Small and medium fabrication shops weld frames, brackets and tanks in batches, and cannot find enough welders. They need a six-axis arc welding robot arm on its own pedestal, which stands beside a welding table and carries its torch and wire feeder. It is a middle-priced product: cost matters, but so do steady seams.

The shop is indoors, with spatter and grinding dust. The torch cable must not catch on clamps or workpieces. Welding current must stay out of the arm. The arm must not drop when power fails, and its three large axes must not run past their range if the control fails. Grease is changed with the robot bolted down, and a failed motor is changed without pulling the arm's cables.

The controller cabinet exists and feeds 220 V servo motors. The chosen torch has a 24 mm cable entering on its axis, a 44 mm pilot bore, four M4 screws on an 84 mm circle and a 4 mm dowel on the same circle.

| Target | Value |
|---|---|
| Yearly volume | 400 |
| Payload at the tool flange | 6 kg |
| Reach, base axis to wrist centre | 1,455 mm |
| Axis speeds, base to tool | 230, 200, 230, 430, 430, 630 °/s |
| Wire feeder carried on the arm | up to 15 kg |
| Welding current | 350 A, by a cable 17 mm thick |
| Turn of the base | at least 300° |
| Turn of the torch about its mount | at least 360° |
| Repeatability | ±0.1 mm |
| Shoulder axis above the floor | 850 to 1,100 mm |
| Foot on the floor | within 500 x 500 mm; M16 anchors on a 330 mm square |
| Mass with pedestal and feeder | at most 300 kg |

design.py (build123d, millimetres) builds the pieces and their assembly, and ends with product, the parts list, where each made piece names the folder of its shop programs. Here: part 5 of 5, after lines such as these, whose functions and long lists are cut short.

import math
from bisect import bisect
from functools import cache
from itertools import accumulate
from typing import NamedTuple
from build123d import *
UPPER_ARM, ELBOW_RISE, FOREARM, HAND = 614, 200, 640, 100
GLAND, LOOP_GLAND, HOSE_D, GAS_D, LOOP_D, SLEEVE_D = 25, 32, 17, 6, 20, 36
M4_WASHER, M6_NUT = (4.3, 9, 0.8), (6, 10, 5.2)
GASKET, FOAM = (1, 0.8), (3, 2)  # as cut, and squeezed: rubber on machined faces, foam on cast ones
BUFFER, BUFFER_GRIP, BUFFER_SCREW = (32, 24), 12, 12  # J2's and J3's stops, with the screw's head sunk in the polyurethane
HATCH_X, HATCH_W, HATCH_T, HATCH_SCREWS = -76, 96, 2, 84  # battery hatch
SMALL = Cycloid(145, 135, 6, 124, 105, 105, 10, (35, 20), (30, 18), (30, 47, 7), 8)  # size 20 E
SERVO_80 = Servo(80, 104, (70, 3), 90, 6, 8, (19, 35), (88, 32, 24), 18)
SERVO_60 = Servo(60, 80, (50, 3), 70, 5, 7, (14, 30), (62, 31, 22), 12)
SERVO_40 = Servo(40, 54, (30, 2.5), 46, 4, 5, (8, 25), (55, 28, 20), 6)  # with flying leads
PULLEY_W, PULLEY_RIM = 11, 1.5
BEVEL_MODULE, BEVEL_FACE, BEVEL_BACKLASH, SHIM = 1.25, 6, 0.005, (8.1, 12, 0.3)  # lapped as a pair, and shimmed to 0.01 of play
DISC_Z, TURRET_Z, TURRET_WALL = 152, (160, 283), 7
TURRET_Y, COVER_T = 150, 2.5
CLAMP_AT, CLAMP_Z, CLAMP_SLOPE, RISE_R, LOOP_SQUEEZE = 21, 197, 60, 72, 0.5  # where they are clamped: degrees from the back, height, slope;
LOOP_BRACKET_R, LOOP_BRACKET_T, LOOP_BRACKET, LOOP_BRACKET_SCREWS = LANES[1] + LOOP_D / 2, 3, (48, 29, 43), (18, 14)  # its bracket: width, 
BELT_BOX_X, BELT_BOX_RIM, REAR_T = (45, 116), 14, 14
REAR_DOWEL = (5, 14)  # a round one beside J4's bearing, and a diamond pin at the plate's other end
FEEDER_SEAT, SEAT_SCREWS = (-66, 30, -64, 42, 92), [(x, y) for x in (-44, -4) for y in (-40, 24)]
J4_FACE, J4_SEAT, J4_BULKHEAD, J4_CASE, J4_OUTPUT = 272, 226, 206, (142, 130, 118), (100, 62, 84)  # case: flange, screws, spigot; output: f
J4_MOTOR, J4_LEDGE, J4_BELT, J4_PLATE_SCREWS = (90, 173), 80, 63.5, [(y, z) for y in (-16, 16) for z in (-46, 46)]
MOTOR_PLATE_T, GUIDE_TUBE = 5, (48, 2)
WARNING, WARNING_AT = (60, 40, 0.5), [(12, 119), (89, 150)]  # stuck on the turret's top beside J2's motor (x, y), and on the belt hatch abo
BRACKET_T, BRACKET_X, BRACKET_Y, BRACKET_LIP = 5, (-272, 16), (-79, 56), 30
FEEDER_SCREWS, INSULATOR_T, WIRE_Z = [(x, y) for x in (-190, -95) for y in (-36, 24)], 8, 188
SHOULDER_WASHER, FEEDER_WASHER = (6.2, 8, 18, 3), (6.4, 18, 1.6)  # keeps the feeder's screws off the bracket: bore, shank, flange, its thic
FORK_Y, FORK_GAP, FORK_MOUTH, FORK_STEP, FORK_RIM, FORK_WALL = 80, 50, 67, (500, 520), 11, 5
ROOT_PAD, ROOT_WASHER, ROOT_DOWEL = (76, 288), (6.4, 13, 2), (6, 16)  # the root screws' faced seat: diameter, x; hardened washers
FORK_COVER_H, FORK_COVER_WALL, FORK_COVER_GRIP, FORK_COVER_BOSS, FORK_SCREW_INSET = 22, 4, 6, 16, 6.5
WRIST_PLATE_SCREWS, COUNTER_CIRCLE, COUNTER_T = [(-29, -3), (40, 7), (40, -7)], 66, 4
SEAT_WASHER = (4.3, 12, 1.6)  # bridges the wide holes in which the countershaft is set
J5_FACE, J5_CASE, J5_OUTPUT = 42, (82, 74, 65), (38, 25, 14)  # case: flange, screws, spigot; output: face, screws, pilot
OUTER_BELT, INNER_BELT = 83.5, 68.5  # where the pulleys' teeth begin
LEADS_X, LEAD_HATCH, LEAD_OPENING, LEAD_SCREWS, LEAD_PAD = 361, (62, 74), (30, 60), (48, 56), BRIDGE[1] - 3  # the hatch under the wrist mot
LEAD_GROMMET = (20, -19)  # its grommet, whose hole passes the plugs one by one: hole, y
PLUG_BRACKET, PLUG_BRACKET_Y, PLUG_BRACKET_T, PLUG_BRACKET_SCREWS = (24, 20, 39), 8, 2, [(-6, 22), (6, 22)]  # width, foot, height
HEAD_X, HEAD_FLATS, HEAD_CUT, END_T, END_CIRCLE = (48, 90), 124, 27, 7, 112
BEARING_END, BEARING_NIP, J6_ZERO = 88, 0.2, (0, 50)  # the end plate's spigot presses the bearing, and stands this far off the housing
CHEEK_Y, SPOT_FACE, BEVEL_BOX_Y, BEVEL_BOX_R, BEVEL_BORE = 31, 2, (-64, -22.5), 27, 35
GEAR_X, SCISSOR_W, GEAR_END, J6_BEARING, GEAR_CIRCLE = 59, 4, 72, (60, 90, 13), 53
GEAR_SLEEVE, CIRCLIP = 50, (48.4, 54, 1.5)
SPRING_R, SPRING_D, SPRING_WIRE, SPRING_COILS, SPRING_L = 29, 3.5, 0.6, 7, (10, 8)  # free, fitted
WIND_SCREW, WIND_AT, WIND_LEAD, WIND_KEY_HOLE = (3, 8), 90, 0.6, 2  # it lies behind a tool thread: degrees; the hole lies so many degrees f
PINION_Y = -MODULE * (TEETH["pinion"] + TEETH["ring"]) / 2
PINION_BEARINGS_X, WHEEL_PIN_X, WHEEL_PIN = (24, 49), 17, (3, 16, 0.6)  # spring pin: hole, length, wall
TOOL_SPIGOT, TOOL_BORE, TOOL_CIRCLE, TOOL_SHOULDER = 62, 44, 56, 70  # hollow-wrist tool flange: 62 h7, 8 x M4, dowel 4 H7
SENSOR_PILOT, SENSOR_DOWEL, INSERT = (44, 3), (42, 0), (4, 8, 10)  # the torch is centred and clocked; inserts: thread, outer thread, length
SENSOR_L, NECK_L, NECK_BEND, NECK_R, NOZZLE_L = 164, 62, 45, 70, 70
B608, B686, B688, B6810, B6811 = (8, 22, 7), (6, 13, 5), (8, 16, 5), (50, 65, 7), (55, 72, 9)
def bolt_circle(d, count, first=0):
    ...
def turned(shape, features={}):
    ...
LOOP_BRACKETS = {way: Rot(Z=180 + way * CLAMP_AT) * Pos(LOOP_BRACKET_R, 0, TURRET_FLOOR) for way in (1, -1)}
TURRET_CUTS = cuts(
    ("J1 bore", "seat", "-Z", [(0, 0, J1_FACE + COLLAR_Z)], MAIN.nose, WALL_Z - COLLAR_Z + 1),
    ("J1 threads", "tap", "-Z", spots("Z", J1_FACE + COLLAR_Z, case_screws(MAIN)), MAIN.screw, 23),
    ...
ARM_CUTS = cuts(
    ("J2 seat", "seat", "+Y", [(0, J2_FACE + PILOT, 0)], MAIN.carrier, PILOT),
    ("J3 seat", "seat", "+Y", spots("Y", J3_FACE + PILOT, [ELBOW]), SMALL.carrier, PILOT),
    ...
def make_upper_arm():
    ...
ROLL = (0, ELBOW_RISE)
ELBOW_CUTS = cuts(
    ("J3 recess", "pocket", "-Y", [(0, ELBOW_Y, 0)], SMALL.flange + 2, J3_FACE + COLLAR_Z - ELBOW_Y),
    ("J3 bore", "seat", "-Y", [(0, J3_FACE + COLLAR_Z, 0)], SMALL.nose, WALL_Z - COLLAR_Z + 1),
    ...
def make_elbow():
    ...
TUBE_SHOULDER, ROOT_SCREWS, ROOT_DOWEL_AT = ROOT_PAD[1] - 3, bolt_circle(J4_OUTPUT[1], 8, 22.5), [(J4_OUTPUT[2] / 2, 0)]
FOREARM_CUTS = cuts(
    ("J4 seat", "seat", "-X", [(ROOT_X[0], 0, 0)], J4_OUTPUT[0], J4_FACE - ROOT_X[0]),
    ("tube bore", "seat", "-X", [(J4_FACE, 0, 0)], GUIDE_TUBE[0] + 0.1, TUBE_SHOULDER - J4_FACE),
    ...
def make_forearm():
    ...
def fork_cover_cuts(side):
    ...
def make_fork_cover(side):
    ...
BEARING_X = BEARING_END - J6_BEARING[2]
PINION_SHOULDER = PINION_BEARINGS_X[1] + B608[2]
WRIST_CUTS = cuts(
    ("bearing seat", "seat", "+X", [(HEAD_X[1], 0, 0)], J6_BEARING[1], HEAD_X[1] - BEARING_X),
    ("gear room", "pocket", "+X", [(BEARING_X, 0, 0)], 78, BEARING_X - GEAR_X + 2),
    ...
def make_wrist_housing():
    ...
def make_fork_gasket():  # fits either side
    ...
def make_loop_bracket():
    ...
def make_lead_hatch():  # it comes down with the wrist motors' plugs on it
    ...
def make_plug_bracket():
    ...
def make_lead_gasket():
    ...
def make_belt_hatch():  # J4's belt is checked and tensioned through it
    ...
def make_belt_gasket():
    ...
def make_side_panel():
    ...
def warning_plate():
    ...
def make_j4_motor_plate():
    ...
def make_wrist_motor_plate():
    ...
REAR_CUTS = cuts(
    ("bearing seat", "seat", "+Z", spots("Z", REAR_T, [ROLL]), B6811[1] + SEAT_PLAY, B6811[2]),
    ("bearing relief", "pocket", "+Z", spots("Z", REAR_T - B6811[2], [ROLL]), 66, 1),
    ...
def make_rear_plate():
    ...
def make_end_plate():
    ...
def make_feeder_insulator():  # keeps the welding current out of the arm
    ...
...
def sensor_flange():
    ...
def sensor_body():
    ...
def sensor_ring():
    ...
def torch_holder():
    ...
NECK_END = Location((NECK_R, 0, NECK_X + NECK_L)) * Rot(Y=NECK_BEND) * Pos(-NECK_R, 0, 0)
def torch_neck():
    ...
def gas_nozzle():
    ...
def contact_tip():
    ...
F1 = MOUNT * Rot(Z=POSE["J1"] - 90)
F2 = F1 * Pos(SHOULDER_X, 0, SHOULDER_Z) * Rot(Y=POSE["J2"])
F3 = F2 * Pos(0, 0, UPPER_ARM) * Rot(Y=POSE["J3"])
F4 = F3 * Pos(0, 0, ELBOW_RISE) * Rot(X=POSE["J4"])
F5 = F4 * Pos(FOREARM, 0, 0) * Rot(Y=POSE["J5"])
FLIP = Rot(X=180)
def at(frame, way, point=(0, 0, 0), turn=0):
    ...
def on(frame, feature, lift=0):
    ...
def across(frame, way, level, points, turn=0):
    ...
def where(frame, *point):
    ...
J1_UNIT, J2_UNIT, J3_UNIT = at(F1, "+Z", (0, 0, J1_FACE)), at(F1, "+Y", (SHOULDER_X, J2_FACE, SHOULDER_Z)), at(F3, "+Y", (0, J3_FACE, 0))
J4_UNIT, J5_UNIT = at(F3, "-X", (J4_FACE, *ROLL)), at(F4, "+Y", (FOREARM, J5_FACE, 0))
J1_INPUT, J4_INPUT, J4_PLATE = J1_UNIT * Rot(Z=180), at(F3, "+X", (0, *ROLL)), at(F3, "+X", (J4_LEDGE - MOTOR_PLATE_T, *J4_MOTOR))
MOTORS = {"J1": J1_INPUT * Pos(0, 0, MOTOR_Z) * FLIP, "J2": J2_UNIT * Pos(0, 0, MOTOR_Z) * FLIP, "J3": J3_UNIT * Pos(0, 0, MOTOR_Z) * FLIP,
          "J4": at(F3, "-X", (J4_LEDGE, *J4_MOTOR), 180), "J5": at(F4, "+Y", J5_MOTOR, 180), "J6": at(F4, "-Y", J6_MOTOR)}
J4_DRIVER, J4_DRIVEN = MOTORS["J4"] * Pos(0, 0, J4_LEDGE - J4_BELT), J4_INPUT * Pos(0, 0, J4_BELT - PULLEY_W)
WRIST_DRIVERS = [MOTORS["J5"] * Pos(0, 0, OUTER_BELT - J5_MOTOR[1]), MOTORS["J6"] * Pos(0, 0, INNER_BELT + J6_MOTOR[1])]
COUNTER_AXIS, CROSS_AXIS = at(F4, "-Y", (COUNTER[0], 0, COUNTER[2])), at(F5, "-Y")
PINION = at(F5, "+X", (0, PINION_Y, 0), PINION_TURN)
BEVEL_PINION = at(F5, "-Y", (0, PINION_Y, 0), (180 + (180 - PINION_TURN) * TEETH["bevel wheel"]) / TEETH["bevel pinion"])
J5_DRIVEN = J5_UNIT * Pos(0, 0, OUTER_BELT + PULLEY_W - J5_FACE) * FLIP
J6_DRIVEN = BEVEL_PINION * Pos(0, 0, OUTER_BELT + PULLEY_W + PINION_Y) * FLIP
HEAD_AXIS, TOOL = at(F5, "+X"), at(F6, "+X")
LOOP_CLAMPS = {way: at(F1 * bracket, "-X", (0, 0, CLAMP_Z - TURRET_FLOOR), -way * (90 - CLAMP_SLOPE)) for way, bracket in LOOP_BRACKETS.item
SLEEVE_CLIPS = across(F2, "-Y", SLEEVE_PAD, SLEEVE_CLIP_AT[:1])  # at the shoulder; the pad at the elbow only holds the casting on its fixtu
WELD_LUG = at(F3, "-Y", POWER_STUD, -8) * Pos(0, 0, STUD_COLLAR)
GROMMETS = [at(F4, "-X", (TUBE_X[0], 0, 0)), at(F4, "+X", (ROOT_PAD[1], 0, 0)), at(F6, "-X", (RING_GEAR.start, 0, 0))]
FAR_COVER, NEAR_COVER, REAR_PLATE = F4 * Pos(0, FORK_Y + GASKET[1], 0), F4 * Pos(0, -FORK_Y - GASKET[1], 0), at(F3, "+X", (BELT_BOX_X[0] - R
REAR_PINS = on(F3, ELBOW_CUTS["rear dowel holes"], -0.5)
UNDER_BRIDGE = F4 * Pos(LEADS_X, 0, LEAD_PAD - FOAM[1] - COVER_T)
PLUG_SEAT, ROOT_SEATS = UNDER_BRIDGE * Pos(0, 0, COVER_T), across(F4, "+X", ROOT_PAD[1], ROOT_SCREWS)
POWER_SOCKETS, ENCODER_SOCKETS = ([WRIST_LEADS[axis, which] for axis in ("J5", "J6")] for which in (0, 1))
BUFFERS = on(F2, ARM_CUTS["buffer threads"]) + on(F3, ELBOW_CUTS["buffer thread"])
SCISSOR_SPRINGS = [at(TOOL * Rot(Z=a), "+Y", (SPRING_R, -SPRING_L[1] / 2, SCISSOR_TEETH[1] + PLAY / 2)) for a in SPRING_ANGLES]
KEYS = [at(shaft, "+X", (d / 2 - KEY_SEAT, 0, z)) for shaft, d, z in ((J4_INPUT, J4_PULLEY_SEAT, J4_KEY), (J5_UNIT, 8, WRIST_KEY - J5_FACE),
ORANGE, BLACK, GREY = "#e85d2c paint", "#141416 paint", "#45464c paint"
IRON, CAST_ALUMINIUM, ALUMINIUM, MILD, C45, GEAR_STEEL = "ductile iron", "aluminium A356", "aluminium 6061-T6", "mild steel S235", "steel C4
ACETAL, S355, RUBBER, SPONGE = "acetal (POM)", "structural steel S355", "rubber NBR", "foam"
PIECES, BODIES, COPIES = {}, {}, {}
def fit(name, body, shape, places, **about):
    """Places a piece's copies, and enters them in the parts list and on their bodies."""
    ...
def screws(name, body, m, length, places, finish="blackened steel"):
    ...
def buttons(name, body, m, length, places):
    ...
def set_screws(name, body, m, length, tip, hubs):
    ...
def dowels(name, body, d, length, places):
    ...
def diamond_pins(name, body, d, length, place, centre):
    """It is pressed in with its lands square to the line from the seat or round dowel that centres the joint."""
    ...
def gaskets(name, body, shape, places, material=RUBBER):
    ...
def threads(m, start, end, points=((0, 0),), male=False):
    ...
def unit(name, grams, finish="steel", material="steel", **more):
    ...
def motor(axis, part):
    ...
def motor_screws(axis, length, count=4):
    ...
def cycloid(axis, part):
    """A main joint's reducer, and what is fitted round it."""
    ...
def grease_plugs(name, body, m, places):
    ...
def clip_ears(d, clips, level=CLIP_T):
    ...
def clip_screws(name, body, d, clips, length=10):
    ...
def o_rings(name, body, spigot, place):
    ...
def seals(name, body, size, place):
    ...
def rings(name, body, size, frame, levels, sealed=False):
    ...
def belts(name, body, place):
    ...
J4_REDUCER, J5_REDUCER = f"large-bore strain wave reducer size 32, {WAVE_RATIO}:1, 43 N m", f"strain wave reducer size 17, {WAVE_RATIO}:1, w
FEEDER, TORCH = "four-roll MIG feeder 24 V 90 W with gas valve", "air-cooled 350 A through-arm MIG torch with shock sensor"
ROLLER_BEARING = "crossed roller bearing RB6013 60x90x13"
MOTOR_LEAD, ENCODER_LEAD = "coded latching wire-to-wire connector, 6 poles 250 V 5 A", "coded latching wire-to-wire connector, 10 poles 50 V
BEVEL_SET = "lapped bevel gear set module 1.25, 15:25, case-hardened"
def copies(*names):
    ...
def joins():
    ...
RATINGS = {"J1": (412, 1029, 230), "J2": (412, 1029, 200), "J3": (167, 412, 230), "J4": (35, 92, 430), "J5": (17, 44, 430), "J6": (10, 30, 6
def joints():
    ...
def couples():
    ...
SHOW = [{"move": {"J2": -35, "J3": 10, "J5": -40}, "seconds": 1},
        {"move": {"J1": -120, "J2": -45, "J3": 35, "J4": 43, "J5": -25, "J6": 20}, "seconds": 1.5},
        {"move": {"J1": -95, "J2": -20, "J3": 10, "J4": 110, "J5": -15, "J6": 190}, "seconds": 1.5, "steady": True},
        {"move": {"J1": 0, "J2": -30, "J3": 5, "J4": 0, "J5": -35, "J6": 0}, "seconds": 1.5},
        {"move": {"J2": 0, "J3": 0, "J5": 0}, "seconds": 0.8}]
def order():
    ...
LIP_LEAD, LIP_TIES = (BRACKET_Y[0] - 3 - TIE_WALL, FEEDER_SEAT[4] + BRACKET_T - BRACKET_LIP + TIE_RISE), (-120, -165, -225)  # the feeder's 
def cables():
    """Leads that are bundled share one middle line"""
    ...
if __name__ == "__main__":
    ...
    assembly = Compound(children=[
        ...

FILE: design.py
        *fit("Loop bracket", "turret", make_loop_bracket(), [F1 * bracket for bracket in LOOP_BRACKETS.values()], material=MILD, finish="zinc steel"),  # Loop bracket
        *screws("Loop bracket screw", "turret", 6, 12, on(F1, TURRET_CUTS["bracket threads"], LOOP_BRACKET_T), "zinc steel"),  # Loop bracket screw
        *fit("Harness clamp", "turret", saddle_clip(LOOP_D, 2 * LOOP_D - LOOP_SQUEEZE), [*LOOP_CLAMPS.values()], **unit("saddle cable clamp for a 20 x 40 section, rubber-coated", 24, "zinc steel")),  # Harness clamp
        *clip_screws("Clamp screw", "turret", LOOP_D, LOOP_CLAMPS.values(), 12),  # Clamp screw
        *fit("Clamp nut", "turret", nut(*M6_NUT), [ear * FLIP for ear in clip_ears(LOOP_D, LOOP_CLAMPS.values(), -LOOP_BRACKET_T)], bought="ISO4032 M6", finish="zinc steel"),  # Clamp nut
        *fit("Sleeve clamp", "upper arm", saddle_clip(SLEEVE_D), SLEEVE_CLIPS, **unit("saddle cable clamp for 36 mm harness", 24, "zinc steel")),  # Sleeve clamp
        *clip_screws("Sleeve screw", "upper arm", SLEEVE_D, SLEEVE_CLIPS),  # Sleeve screw
        *cycloid("J2", "reducer case"),  # J2 reducer case
        *cycloid("J2", "reducer carrier"),  # J2 reducer carrier
        *cycloid("J2", "input gear"),  # J2 input gear
        *cycloid("J2", "gear seal"),  # J2 gear seal
        *cycloid("J2", "gear screw"),  # J2 gear screw
        *cycloid("J2", "case screw"),  # J2 case screw
        *cycloid("J2", "O-ring"),  # J2 O-ring
        *cycloid("J2", "input seal"),  # J2 input seal
        *cycloid("J2", "grease plug"),  # J2 grease plug
        *motor("J2", "stator"),  # J2 stator
        *motor("J2", "rotor"),  # J2 rotor
        *motor("J2", "brake"),  # J2 brake
        *motor("J2", "encoder"),  # J2 encoder
        *motor_screws("J2", 25),  # J2 motor screw
        *fit("Upper arm", "upper arm", make_upper_arm(), F2, material=IRON, finish=ORANGE),  # Upper arm
        *grease_plugs("Hub plug", "upper arm", 10, on(F2, ARM_CUTS["J2 grease port"]) + on(F2, ARM_CUTS["J3 grease port"])),  # Hub plug
        *fit("Buffer", ["upper arm", "upper arm", "elbow"], buffer(), BUFFERS, **unit("stop buffer 32x24, polyurethane on a counterbored steel core", 40, "black rubber")),  # Buffer
        *screws("J2 buffer screw", "upper arm", BUFFER_SCREW, 25, [seat * Pos(0, 0, BUFFER_GRIP) for seat in BUFFERS[:2]]),  # J2 buffer screw
        *screws("J3 buffer screw", "elbow", BUFFER_SCREW, 30, BUFFERS[2] * Pos(0, 0, BUFFER_GRIP)),  # J3 buffer screw
        *cycloid("J2", "face ring"),  # J2 face ring
        *cycloid("J2", "carrier dowel"),  # J2 carrier dowel
        *cycloid("J2", "carrier washer"),  # J2 carrier washer
        *cycloid("J2", "carrier screw"),  # J2 carrier screw
        *cycloid("J3", "face ring"),  # J3 face ring
        *cycloid("J3", "carrier dowel"),  # J3 carrier dowel
        *cycloid("J3", "carrier washer"),  # J3 carrier washer
        *cycloid("J3", "carrier screw"),  # J3 carrier screw
        *fit("Elbow housing", "elbow", make_elbow(), F3, material=CAST_ALUMINIUM, finish=ORANGE),  # Elbow housing
        *fit("Elbow motor flange", "elbow", turned(*motor_flange(SMALL, SERVO_80)), J3_UNIT, material=ALUMINIUM, finish="aluminium"),  # Elbow motor flange
        *cycloid("J3", "reducer case"),  # J3 reducer case
        *cycloid("J3", "reducer carrier"),  # J3 reducer carrier
        *cycloid("J3", "input gear"),  # J3 input gear
        *cycloid("J3", "gear seal"),  # J3 gear seal
        *cycloid("J3", "gear screw"),  # J3 gear screw
        *cycloid("J3", "case screw"),  # J3 case screw
        *cycloid("J3", "O-ring"),  # J3 O-ring
        *cycloid("J3", "input seal"),  # J3 input seal
        *cycloid("J3", "grease plug"),  # J3 grease plug
        *motor("J3", "stator"),  # J3 stator
        *motor("J3", "rotor"),  # J3 rotor
        *motor("J3", "brake"),  # J3 brake
        *motor("J3", "encoder"),  # J3 encoder
        *motor_screws("J3", 20),  # J3 motor screw
        *fit("J4 reducer case", "elbow", j4_reducer_case(), J4_UNIT, **unit(J4_REDUCER, 1500)),  # J4 reducer case
        *fit("J4 reducer output", "forearm", j4_reducer_output(), at(F4, "-X", (J4_FACE, 0, 0)), **unit(J4_REDUCER, 1150, threads=threads(6, 0, 14, ROOT_SCREWS))),  # J4 reducer output

        *fit("J4 wave generator", "J4 input", j4_wave_generator(), J4_UNIT, **unit(J4_REDUCER, 650, threads=threads(4, J4_WAVE_STEPS[-1][1], J4_WAVE_STEPS[-1][1] - 9, bolt_circle(J4_INPUT_CIRCLE, 6)))),  # J4 wave generator
        *o_rings("J4 O-ring", "elbow", J4_CASE[2], J4_UNIT * Pos(0, 0, J4_GROOVE)),  # J4 O-ring
        *screws("J4 case screw", "elbow", 5, 25, on(F3, ELBOW_CUTS["J4 threads"], J4_FLANGE_Z[1] - J4_FLANGE_Z[0])),  # J4 case screw
        *fit("J4 shaft", "J4 input", turned(*J4_SHAFT), J4_INPUT, material=C45, finish="blackened steel"),  # J4 shaft
        *screws("J4 shaft screw", "J4 input", 4, 12, across(J4_INPUT, "-Z", J4_BULKHEAD - 6, bolt_circle(J4_INPUT_CIRCLE, 6))),  # J4 shaft screw
        *fit("J4 pulley", "J4 input", make_pulley(J4_PULLEY), J4_DRIVEN, material=ALUMINIUM, finish="aluminium"),  # J4 pulley
        *set_screws("J4 pulley screw", "J4 input", 4, 6, J4_PULLEY_SEAT / 2, [J4_DRIVEN * Pos(0, 0, PULLEY_W / 2)]),  # J4 pulley screw
        *fit("Key", ["J4 input", "J5 input", "J6 input"], parallel_key(), KEYS, **unit("parallel key DIN 6885 A 3x3x12", 0.8)),  # Key
        *motor("J4", "stator"),  # J4 stator
        *motor("J4", "rotor"),  # J4 rotor
        *motor("J4", "brake"),  # J4 brake
        *motor("J4", "encoder"),  # J4 encoder
        *motor_screws("J4", 12),  # J4 motor screw
        *fit("J4 motor plate", "elbow", make_j4_motor_plate(), J4_PLATE, material=MILD, finish="zinc steel"),  # J4 motor plate
        *screws("J4 plate screw", "elbow", 5, 12, on(F3, ELBOW_CUTS["motor threads"], MOTOR_PLATE_T)),  # J4 plate screw
        *fit("J4 motor pulley", "J4 rotor", make_pulley(J4_MOTOR_PULLEY), J4_DRIVER, material=ALUMINIUM, finish="aluminium"),  # J4 motor pulley
        *set_screws("J4 motor pulley screw", "J4 rotor", 4, 12, SERVO_60.shaft[0] / 2, [J4_DRIVER * Pos(0, 0, PULLEY_W / 2)]),  # J4 motor pulley screw
        *belts("J4 belt", "elbow", at(F3, "+X", (J4_BELT - PULLEY_W, 0, 0))),  # J4 belt
        *fit("Rear plate", "elbow", make_rear_plate(), REAR_PLATE, material=ALUMINIUM, finish=ORANGE),  # Rear plate
        *rings("J4 bearing outer ring", "elbow", B6811, J4_INPUT, [J4_SHAFT[0].start]),  # J4 bearing outer ring
        *rings("J4 bearing inner ring", "J4 input", B6811, J4_INPUT, [J4_SHAFT[0].start]),  # J4 bearing inner ring
        *dowels("Rear dowel", "elbow", *REAR_DOWEL, REAR_PINS[0] * Pos(0, 0, -REAR_DOWEL[1] / 2)),  # Rear dowel
        *diamond_pins("Rear diamond pin", "elbow", *REAR_DOWEL, REAR_PINS[1], REAR_PINS[0]),  # Rear diamond pin
        *screws("Rear plate screw", "elbow", 5, 25, on(F3, ELBOW_CUTS["rear threads"], REAR_T), "zinc steel"),  # Rear plate screw
        *fit("Tube bush", "elbow", tube_bush(), REAR_PLATE * Pos(*ROLL, 0), **unit("flanged polymer plain bearing 48x52x4", 4, "white plastic", "acetal (POM)")),  # Tube bush
        *gaskets("Belt gasket", "elbow", make_belt_gasket(), REAR_PLATE * Pos(0, 0, -GASKET[0])),  # Belt gasket
        *fit("Belt hatch", "elbow", make_belt_hatch(), REAR_PLATE * Pos(0, 0, -GASKET[1] - HATCH_T), material=MILD, finish=ORANGE),  # Belt hatch
        *buttons("Belt hatch screw", "elbow", 4, 10, on(REAR_PLATE, REAR_CUTS["hatch threads"], GASKET[1] + HATCH_T)),  # Belt hatch screw
        *fit("Warning plate", ["turret", "elbow"], warning_plate(), [F1 * Pos(*WARNING_AT[0], TURRET_Z[1]), REAR_PLATE * Pos(*WARNING_AT[1], -GASKET[1] - HATCH_T) * FLIP], **unit("self-adhesive warning plate {}x{}x{}: sling or prop the arm before J2's or J3's motor comes out".format(*WARNING), 3, "#f2c400 paint", "aluminium")),  # Warning plate
        *fit("Forearm", "forearm", make_forearm(), F4, material=CAST_ALUMINIUM, finish=ORANGE),  # Forearm
        *fit("Guide tube", "forearm", make_guide_tube(), at(F4, "+X"), material=ALUMINIUM, finish="aluminium"),  # Guide tube
        *fit("Cable grommet", ["forearm", "forearm", "flange"], cable_grommet(), GROMMETS, **unit("plug-in cable grommet for a 44 bore", 6, "black rubber", "rubber EPDM")),  # Cable grommet
        *diamond_pins("Root dowel", "forearm", *ROOT_DOWEL, *on(F4, FOREARM_CUTS["root dowel hole"]), F4),  # Root dowel
        *fit("Root washer", "forearm", bush(*ROOT_WASHER), ROOT_SEATS, **unit("hardened washer {}x{}x{}".format(*ROOT_WASHER), 1.6, "zinc steel")),  # Root washer
        *screws("Root screw", "forearm", 6, 30, [seat * Pos(0, 0, ROOT_WASHER[2]) for seat in ROOT_SEATS], "zinc steel"),  # Root screw
        *fit("J5 reducer case", "forearm", j5_reducer_case(), J5_UNIT, **unit(J5_REDUCER, 520)),  # J5 reducer case
        *fit("J5 reducer output", "wrist", j5_reducer_output(), at(F5, "+Y", (0, J5_FACE, 0)), **unit(J5_REDUCER, 230, threads=threads(5, 0, 9, bolt_circle(J5_OUTPUT[1], 6)))),  # J5 reducer output
        *fit("J5 wave generator", "J5 input", j5_wave_generator(), J5_UNIT, **unit(J5_REDUCER, 55)),  # J5 wave generator
        *o_rings("J5 O-ring", "forearm", J5_CASE[2], J5_UNIT * Pos(0, 0, J5_GROOVE)),  # J5 O-ring
        *screws("J5 case screw", "forearm", 4, 20, on(F4, FOREARM_CUTS["J5 threads"], J5_FLANGE_Z[1] - J5_FLANGE_Z[0])),  # J5 case screw
        *screws("J5 output screw", "wrist", 5, 16, across(F5, "-Y", CHEEK_Y + SPOT_FACE, bolt_circle(J5_OUTPUT[1], 6))),  # J5 output screw
        *motor("J5", "stator"),  # J5 stator
        *motor("J5", "rotor"),  # J5 rotor
        *motor("J5", "brake"),  # J5 brake
        *motor("J5", "encoder"),  # J5 encoder
        *motor_screws("J5", 10, 2),  # J5 motor screw
        *motor("J6", "stator"),  # J6 stator
        *motor("J6", "rotor"),  # J6 rotor
        *motor("J6", "brake"),  # J6 brake
        *motor("J6", "encoder"),  # J6 encoder
        *motor_screws("J6", 10, 2),  # J6 motor screw
        *fit("Wrist motor plate", "forearm", make_wrist_motor_plate(), [MOTORS["J5"], MOTORS["J6"]], material=MILD, finish="zinc steel"),  # Wrist motor plate
        *screws("J5 plate screw", "forearm", 4, 12, on(F4, FOREARM_CUTS["J5 motor threads"], MOTOR_PLATE_T)),  # J5 plate screw
        *screws("J6 plate screw", "forearm", 4, 12, on(F4, FOREARM_CUTS["J6 motor threads"], MOTOR_PLATE_T)),  # J6 plate screw
        *fit("Wrist motor pulley", ["J5 rotor", "J6 rotor"], make_pulley(MOTOR_PULLEY), WRIST_DRIVERS, material=ALUMINIUM, finish="aluminium"),  # Wrist motor pulley
        *set_screws("Wrist motor pulley screw", ["J5 rotor", "J6 rotor"], 3, 4, SERVO_40.shaft[0] / 2, [hub * Pos(0, 0, PULLEY_W / 2) for hub in WRIST_DRIVERS]),  # Wrist motor pulley screw
        *fit("J5 pulley", "J5 input", make_pulley(J5_PULLEY), J5_DRIVEN, material=ALUMINIUM, finish="aluminium"),  # J5 pulley
        *fit("J6 pulley", "J6 input", make_pulley(J6_PULLEY), J6_DRIVEN, material=ALUMINIUM, finish="aluminium"),  # J6 pulley
        *set_screws("Wrist pulley screw", ["J5 input", "J6 input"], 4, 10, B688[0] / 2, [hub * Pos(0, 0, PULLEY_W / 2) for hub in (J5_DRIVEN, J6_DRIVEN)]),  # Wrist pulley screw
        *fit("Countershaft seat", "forearm", turned(*COUNTER_SEAT), COUNTER_AXIS, material=ALUMINIUM, finish="aluminium"),  # Countershaft seat
        *fit("Seat washer", "forearm", bush(*SEAT_WASHER), on(F4, FOREARM_CUTS["countershaft threads"], COUNTER_T), **unit("heavy washer DIN 7349 M4", 1.2, "zinc steel")),  # Seat washer
        *buttons("Seat screw", "forearm", 4, 12, on(F4, FOREARM_CUTS["countershaft threads"], COUNTER_T + SEAT_WASHER[2])),  # Seat screw
        *fit("Counter pulley", "J6 countershaft", make_pulley(COUNTER_PULLEY), COUNTER_AXIS, material=ALUMINIUM, finish="aluminium"),  # Counter pulley
        *rings("Counter bearing outer ring", "J6 countershaft", B688, COUNTER_AXIS, COUNTER_BEARINGS[:1]),  # Counter bearing outer ring
        *rings("Counter bearing inner ring", "forearm", B688, COUNTER_AXIS, COUNTER_BEARINGS[:1]),  # Counter bearing inner ring
        *rings("Stub bearing outer ring", "J6 countershaft", B686, COUNTER_AXIS, COUNTER_BEARINGS[1:]),  # Stub bearing outer ring
        *rings("Stub bearing inner ring", "forearm", B686, COUNTER_AXIS, COUNTER_BEARINGS[1:]),  # Stub bearing inner ring
        *buttons("Counter screw", "forearm", 4, 8, COUNTER_AXIS * Pos(0, 0, COUNTER_BEARINGS[1] + B686[2])),  # Counter screw
        *belts("J5 belt", "forearm", at(F4, "-Y", (0, OUTER_BELT + PULLEY_W, 0))),  # J5 belt
        *belts("J6 motor belt", "forearm", at(F4, "-Y", (0, -INNER_BELT, 0))),  # J6 motor belt
        *belts("J6 belt", "forearm", at(F4, "-Y", (0, -OUTER_BELT, 0))),  # J6 belt
        *gaskets("Lead gasket", "forearm", make_lead_gasket(), F4 * Pos(LEADS_X, 0, LEAD_PAD - FOAM[0]), SPONGE),  # Lead gasket
        *fit("Lead hatch", "forearm", make_lead_hatch(), UNDER_BRIDGE, material=MILD, finish=ORANGE),  # Lead hatch
        *buttons("Lead hatch screw", "forearm", 4, 12, on(F4, FOREARM_CUTS["hatch threads"], FOAM[1] + COVER_T)),  # Lead hatch screw
        *fit("Lead grommet", "forearm", port_grommet(LEAD_GROMMET[0], 11, 5), at(UNDER_BRIDGE, "-Z", (0, LEAD_GROMMET[1], 0)), **unit("split strain-relief grommet 20x11", 4, "black rubber", "rubber EPDM")),  # Lead grommet
        *fit("Plug bracket", "forearm", make_plug_bracket(), PLUG_SEAT, material=MILD, finish="zinc steel"),  # Plug bracket
        *buttons("Connector screw", "forearm", 3, 8, across(UNDER_BRIDGE, "-Z", 0, PLUG_BRACKET_SCREWS)),  # Connector screw
        *fit("Connector nut", "forearm", nut(3, 5.5, 2.4), across(PLUG_SEAT, "+Z", PLUG_BRACKET_T, PLUG_BRACKET_SCREWS), bought="ISO4032 M3", finish="zinc steel"),  # Connector nut
        *fit("Motor lead socket", "forearm", lead_socket(), POWER_SOCKETS, **unit(MOTOR_LEAD, 2, "black plastic", "PA6")),  # Motor lead socket
        *fit("Motor lead plug", "forearm", lead_plug(), POWER_SOCKETS, **unit(MOTOR_LEAD, 2, "black plastic", "PA6")),  # Motor lead plug
        *fit("Encoder lead socket", "forearm", lead_socket(), ENCODER_SOCKETS, **unit(ENCODER_LEAD, 2, "white plastic", "PA6")),  # Encoder lead socket
        *fit("Encoder lead plug", "forearm", lead_plug(), ENCODER_SOCKETS, **unit(ENCODER_LEAD, 2, "white plastic", "PA6")),  # Encoder lead plug
        *grease_plugs("Fork plug", "forearm", 6, [seat for name in ("drain", "far clamp", "near clamp") for seat in on(F4, FOREARM_CUTS[f"{name} thread"])]),  # Fork plug
        *gaskets("Fork gasket", "forearm", make_fork_gasket(), [at(F4, "-Y", (0, y, 0)) for y in (FORK_Y + GASKET[0], -FORK_Y)]),  # Fork gasket
        *fit("Far cover", "forearm", make_fork_cover(1), FAR_COVER, material=CAST_ALUMINIUM, finish=ORANGE),  # Far cover
        *fit("Near cover", "forearm", make_fork_cover(-1), NEAR_COVER, material=CAST_ALUMINIUM, finish=ORANGE),  # Near cover
        *screws("Far cover screw", "forearm", 4, 12, on(FAR_COVER, fork_cover_cuts(1)["screw holes"])),  # Far cover screw
        *screws("Near cover screw", "forearm", 4, 12, on(NEAR_COVER, fork_cover_cuts(-1)["screw holes"])),  # Near cover screw
        *fit("Side panel", "forearm", make_side_panel(), at(NEAR_COVER, "-Y", (0, -FORK_COVER_H, 0)), material="aluminium 5052-H32", finish="#1646c8 paint"),  # Side panel
        *fit("Wrist housing", "wrist", make_wrist_housing(), F5, material=CAST_ALUMINIUM, finish=ORANGE),  # Wrist housing
        *grease_plugs("Wrist plug", "wrist", 6, on(F5, WRIST_CUTS["grease inlet"]) + on(F5, WRIST_CUTS["grease outlet"])),  # Wrist plug
        *fit("Trunnion", "wrist", turned(*TRUNNION), CROSS_AXIS, material=C45, finish="blackened steel"),  # Trunnion
        *screws("Trunnion screw", "wrist", 3, 22, on(CROSS_AXIS, TRUNNION[1]["screw holes"])),  # Trunnion screw
        *rings("J5 bearing outer ring", "forearm", B6810, CROSS_AXIS, [TRUNNION_BEARING_Y]),  # J5 bearing outer ring
        *rings("J5 bearing inner ring", "wrist", B6810, CROSS_AXIS, [TRUNNION_BEARING_Y]),  # J5 bearing inner ring
        *rings("Bevel bearing outer ring", "wrist", B608, CROSS_AXIS, BEVEL_BEARINGS, sealed=True),  # Bevel bearing outer ring
        *rings("Bevel bearing inner ring", "J6 input", B608, CROSS_AXIS, BEVEL_BEARINGS, sealed=True),  # Bevel bearing inner ring
        *fit("Bevel spacer", "J6 input", turned(BEVEL_SPACER), CROSS_AXIS, material=C45, finish="steel"),  # Bevel spacer
        *fit("Bevel pinion", "J6 input", bevel_pinion(), BEVEL_PINION, **unit(f"{BEVEL_SET}: pinion with shank", 27)),  # Bevel pinion
        *fit("Bevel wheel", "J6 pinion", bevel_wheel(), PINION, **unit(f"{BEVEL_SET}: wheel with pin hole", 36)),  # Bevel wheel
        *fit("Bevel shim", ["J6 input", "J6 pinion", "J6 pinion"], bush(*SHIM), [CROSS_AXIS * Pos(0, 0, BEVEL_BEARINGS[0] - SHIM[2]), PINION * Pos(0, 0, PINION_BEARINGS_X[0] - SHIM[2]), PINION * Pos(0, 0, PINION_SHOULDER)], **unit("shim ring 8x12, chosen from 0.1 to 0.5 in steps of 0.01", 0.2)),  # Bevel shim
        *fit("Wheel pin", "J6 pinion", spring_pin(), at(PINION, "+X", (-WHEEL_PIN[1] / 2, 0, WHEEL_PIN_X)), **unit("slotted spring pin ISO 8752 3x16", 0.5)),  # Wheel pin
        *fit("Pinion shaft", "J6 pinion", make_pinion_shaft(), PINION, material=GEAR_STEEL, finish="steel"),  # Pinion shaft
        *fit("Bearing spacer", "J6 pinion", turned(*SPACER), PINION, material=C45, finish="steel"),  # Bearing spacer
        *rings("Pinion bearing outer ring", "wrist", B608, PINION, PINION_BEARINGS_X),  # Pinion bearing outer ring
        *rings("Pinion bearing inner ring", "J6 pinion", B608, PINION, PINION_BEARINGS_X),  # Pinion bearing inner ring
        *fit("End cap", "wrist", bush(0, BEVEL_BORE, 4, 0.5), [at(F5, "-X", (4 - BEVEL_BOX_R, PINION_Y, 0)), at(F5, "+Y", (0, BEVEL_BOX_Y[1] - 4, 0))], **unit("rubber-covered end cap 35x4", 7, "black rubber", "rubber NBR")),  # End cap
        *seals("Sleeve seal", "wrist", (50, 58, 4), at(F5, "-X", (GEAR_X - 3, 0, 0))),  # Sleeve seal
        *fit("Ring gear", "flange", make_ring_gear(), TOOL, material=GEAR_STEEL, finish="steel"),  # Ring gear
        *dowels("Gear dowel", "flange", 3, 10, on(TOOL, RING_CUTS["dowel holes"], -4.5)),  # Gear dowel
        *fit("Scissor gear", "flange", make_scissor_gear(), TOOL * Rot(Z=SCISSOR_TURN), material=GEAR_STEEL, finish="steel"),  # Scissor gear
        *fit("Scissor spring", "flange", make_scissor_spring(), SCISSOR_SPRINGS, material="spring steel", finish="steel"),  # Scissor spring
        *fit("Winding screw", "flange", cone_screw(*WIND_SCREW), on(TOOL, RING_CUTS["winding thread"], 0.5), **unit("cone-point set screw ISO 4027 M3x8", 0.3, "blackened steel", threads=threads(WIND_SCREW[0], 0, 1.2 - WIND_SCREW[1], male=True))),  # Winding screw
        *fit("Snap ring", "flange", snap_ring(), TOOL * Pos(0, 0, GEAR_X - CIRCLIP[2]), flexible=True, **unit("snap ring SW 50 for shafts", 5, "blackened steel", "spring steel")),  # Snap ring
        *fit("J6 bearing outer ring", "wrist", crossed_roller_ring(True), HEAD_AXIS * Pos(0, 0, BEARING_X), **unit(ROLLER_BEARING, 170)),  # J6 bearing outer ring
        *fit("J6 bearing inner ring", "flange", crossed_roller_ring(False), HEAD_AXIS * Pos(0, 0, BEARING_X), **unit(ROLLER_BEARING, 130)),  # J6 bearing inner ring
        *fit("Tool flange", "flange", turned(*TOOL_FLANGE), TOOL, material=C45, finish="blackened steel"),  # Tool flange
        *screws("Ring gear screw", "flange", 3, 30, on(TOOL, TOOL_FLANGE[1]["gear holes"])),  # Ring gear screw
        *fit("End plate", "wrist", make_end_plate(), HEAD_AXIS * Pos(0, 0, BEARING_END), material=ALUMINIUM, finish=GREY),  # End plate
        *seals("Flange seal", "wrist", (TOOL_SHOULDER, TOOL_SHOULDER + 10, 5), HEAD_AXIS * Pos(0, 0, BEARING_END)),  # Flange seal
        *buttons("End plate screw", "wrist", 4, 16, on(F5, WRIST_CUTS["end threads"], BEARING_END + END_T - HEAD_X[1])),  # End plate screw
        *dowels("Tool dowel", "flange", 4, 10, on(TOOL, TOOL_FLANGE[1]["dowel hole"], -5.5)),  # Tool dowel
        *fit("Torch adapter", "flange", turned(*ADAPTER), TOOL, material="phenolic laminate", finish="#2a2622 plastic"),  # Torch adapter
        *fit("Adapter washer", "flange", bush(*M4_WASHER), on(TOOL, ADAPTER[1]["screw holes"]), bought="ISO7089 M4"),  # Adapter washer
        *screws("Adapter screw", "flange", 4, 12, on(TOOL, ADAPTER[1]["screw holes"], M4_WASHER[2])),  # Adapter screw
        *fit("Adapter insert", "flange", bush(*INSERT), on(TOOL, ADAPTER[1]["insert threads"], -INSERT[2]), **unit("key-locking thread insert M4 in M8, 10 long", 3, "stainless steel", threads=threads(INSERT[0], 0, INSERT[2]) + threads(INSERT[1], INSERT[2], 0, male=True))),  # Adapter insert
        *dowels("Sensor dowel", "flange", 4, 12, on(TOOL, ADAPTER[1]["sensor dowel hole"], -7.5)),  # Sensor dowel
        *fit("Sensor flange", "flange", sensor_flange(), TOOL, **unit(TORCH, 150, "aluminium", "aluminium")),  # Sensor flange
        *fit("Sensor body", "flange", sensor_body(), TOOL, **unit(TORCH, 420, BLACK, "aluminium")),  # Sensor body
        *fit("Sensor ring", "flange", sensor_ring(), TOOL, **unit(TORCH, 70, "#c0281e paint", "aluminium")),  # Sensor ring
        *fit("Torch holder", "flange", torch_holder(), TOOL, **unit(TORCH, 620, BLACK, "aluminium")),  # Torch holder
        *fit("Torch neck", "flange", torch_neck(), TOOL, **unit(TORCH, 260, "steel", "brass")),  # Torch neck
        *fit("Gas nozzle", "flange", gas_nozzle(), TOOL * NECK_END, **unit(TORCH, 90, "copper", "copper")),  # Gas nozzle
        *fit("Contact tip", "flange", contact_tip(), TOOL * NECK_END, **unit(TORCH, 12, "copper", "copper")),  # Contact tip
        *screws("Sensor screw", "flange", 4, 16, on(TOOL, ADAPTER[1]["insert threads"], SENSOR_FLANGE_T), "zinc steel"),  # Sensor screw
        *fit("Feeder bracket", "elbow", make_feeder_bracket(), F3, material=S355, finish=GREY),  # Feeder bracket
        *screws("Bracket screw", "elbow", 8, 16, on(F3, ELBOW_CUTS["feeder threads"], BRACKET_T), "zinc steel"),  # Bracket screw
        *fit("Feeder insulator", "elbow", make_feeder_insulator(), F3 * Pos(0, 0, FEEDER_Z - INSULATOR_T), material=ACETAL, finish="black plastic"),  # Feeder insulator
        *fit("Feeder washer", "elbow", shoulder_washer(), across(F3, "-Z", FEEDER_SEAT[4], FEEDER_SCREWS), **unit("insulating shoulder bush M6, 18 flange, laminate", 2, "#6b4a2a plastic", "phenolic laminate")),  # Feeder washer
        *fit("Feeder steel washer", "elbow", bush(*FEEDER_WASHER), across(F3, "-Z", FEEDER_SEAT[4] - SHOULDER_WASHER[3], FEEDER_SCREWS), **unit("large washer ISO 7093 M6", 3, "zinc steel")),  # Feeder steel washer
        *screws("Feeder screw", "elbow", 6, 30, across(F3, "-Z", FEEDER_SEAT[4] - SHOULDER_WASHER[3] - FEEDER_WASHER[2], FEEDER_SCREWS), "zinc steel"),  # Feeder screw
        *fit("Feeder frame", "elbow", feeder_frame(), F3, **unit(FEEDER, 1100, "#8d8f8c paint", "aluminium", threads=threads(6, FEEDER_Z, FEEDER_Z + 14, FEEDER_SCREWS))),  # Feeder frame
        *fit("Feeder drive", "elbow", feeder_drive(), F3, **unit(FEEDER, 2000, BLACK, "aluminium")),  # Feeder drive
        *fit("Feeder knob", "elbow", feeder_knob(), F3 * Pos(-240, 0, 0), **unit(FEEDER, 20, "black plastic", "PA6")),  # Feeder knob
        *fit("Feeder lid", "elbow", feeder_lid(), F3, **unit(FEEDER, 110, "#5d6864 plastic", "PC")),  # Feeder lid
        *fit("Feeder motor", "elbow", feeder_motor(), F3, **unit(FEEDER, 1600, BLACK)),  # Feeder motor

        *fit("Feeder inlet", "elbow", feeder_inlet(), F3, **unit(FEEDER, 130, "black rubber", "PA6")),  # Feeder inlet
        *fit("Feeder stud", "elbow", feeder_stud(), at(F3, "-Y", POWER_STUD), **unit(FEEDER, 70, "brass", "brass", threads=threads(12, 29, STUD_COLLAR, male=True))),  # Feeder stud
        *fit("Welding lug", "elbow", welding_lug(), WELD_LUG, **unit("crimp cable lug M12, 95 mm2, with shrink sleeve", 60, "black rubber", "copper")),  # Welding lug
        *fit("Lug nut", "elbow", nut(12, 18, 10.8), WELD_LUG * Pos(0, 0, WELD_LUG_T), bought="ISO4032 M12", finish="brass"),  # Lug nut
        *fit("Lead tie", "elbow", edge_tie(), [at(F3, "+X", (x, *LIP_LEAD)) for x in LIP_TIES], **unit("cable tie 4 x 100 on an edge clip for 3 to 6 mm sheet", 2, "white plastic", "PA6")),  # Lead tie
    ])

    product = {
        "name": "Six-axis arc welding robot",
        "yearly": 400,
        "pieces": PIECES,
        "bodies": BODIES,
        "joins": joins(),
        "joints": joints(),
        "couples": couples(),
        "drives": [{"joint": axis, "by": [f"{axis} stator-1", f"{axis} rotor-1"], "rated": rated, "peak": peak, "speed": speed, "brake": True, **({"with": "J5"} if axis == "J6" else {})}
                   for axis, (rated, peak, speed) in RATINGS.items()],
        "tools": [{"on": "Tool flange-1", "at": where(TOOL, 0, 0, HAND), "payload_kg": 6}],
        # Rails, from the controller's cabinet: 220 V three-phase servo outputs, 24 V 4 A for the brakes, 5 V 1 A for the encoders.
        # Power plug: J1 and J2 (drivers 11 A, 33 A peak, 2.5 mm2) on the six 40 A poles, J3 (4.5 A, 14 A, 1 mm2) on three 16 A poles, J4 (1.6 A, 5 A), J5 and J6 (1 A, 3 A, 0.5 mm2)
        #   on nine 10 A poles; each lead also carries its motor's earth and brake (24 V, 0.3 to 0.8 A, one brake output an axis: six 10 A poles and two returns).
        # Signal plug, 42 of 51 poles: six encoder leads (5 V, RS-485, 3.6 V from the backup board) to the drivers' feedback inputs, each with its motor's thermal protector to the
        #   driver's over-temperature input; the shock sensor's opening contact to the safety input; and the feeder's lead (24 V 4 A motor, gas valve) from the welding source.
        # J5's and J6's flying leads end in four coded sockets on the lead hatch, where the harness parts for a change of motor or of J4's belt: for each motor 6 poles (U, V, W, earth,
        #   the brake's pair) and 10 (5 V, RS-485, backup and thermal protector pairs, the screen, one spare). The plugs, 14 over their corners, pass hatch, guide tube and split gland one by one.
        # Welding cable: 350 A on H01N2-D 95 mm2 (17 across; 430 A continuous in air, 365 A enclosed), from the source to a lug on the feeder's stud and on through the torch cable.
        # Earth: 6 mm2 from the cabinet to the panel's stud; from there to the base's own screw, to the power plug's earth cores, and to the upper arm, which has no motor.
        #   The pedestal has its own 6 mm2 from the cabinet, to a screw under its top plate. The lugs' seats are masked from paint, and have serrated washers.
        # The stop buttons on cabinet and pendant, and the shock sensor, open the drivers' contactor and drop the brakes.
        "cables": cables(),
        "springs": [{"copy": f"Scissor spring-{k + 1}", "from": ["flange", where(place)], "to": ["flange", where(place, 0, 0, SPRING_L[1])]} for k, place in enumerate(SCISSOR_SPRINGS)],
        "order": order(),
        "show": SHOW,
        "stands": False,
        "mounted": ["Foot plate-1", *copies("Anchor rod")],  # the rods are bonded into the floor, and end here at its face
        "spec": {"grams": 150000 + 82000 + 9000,
                 "loads": [{"on": "Feeder bracket-1", "newtons": 150, "way": [0, 0, -1], "at": where(F3, -140, 0, FEEDER_Z - INSULATOR_T)}],
                 "flows": [{"of": "argon", "bar": 0.5, "in": where(TOOL, 0, 0, SENSOR_RING_X - 15), "out": where(TOOL * NECK_END, 6, 0, NOZZLE_L - 6), "bore": 2}]},
    }
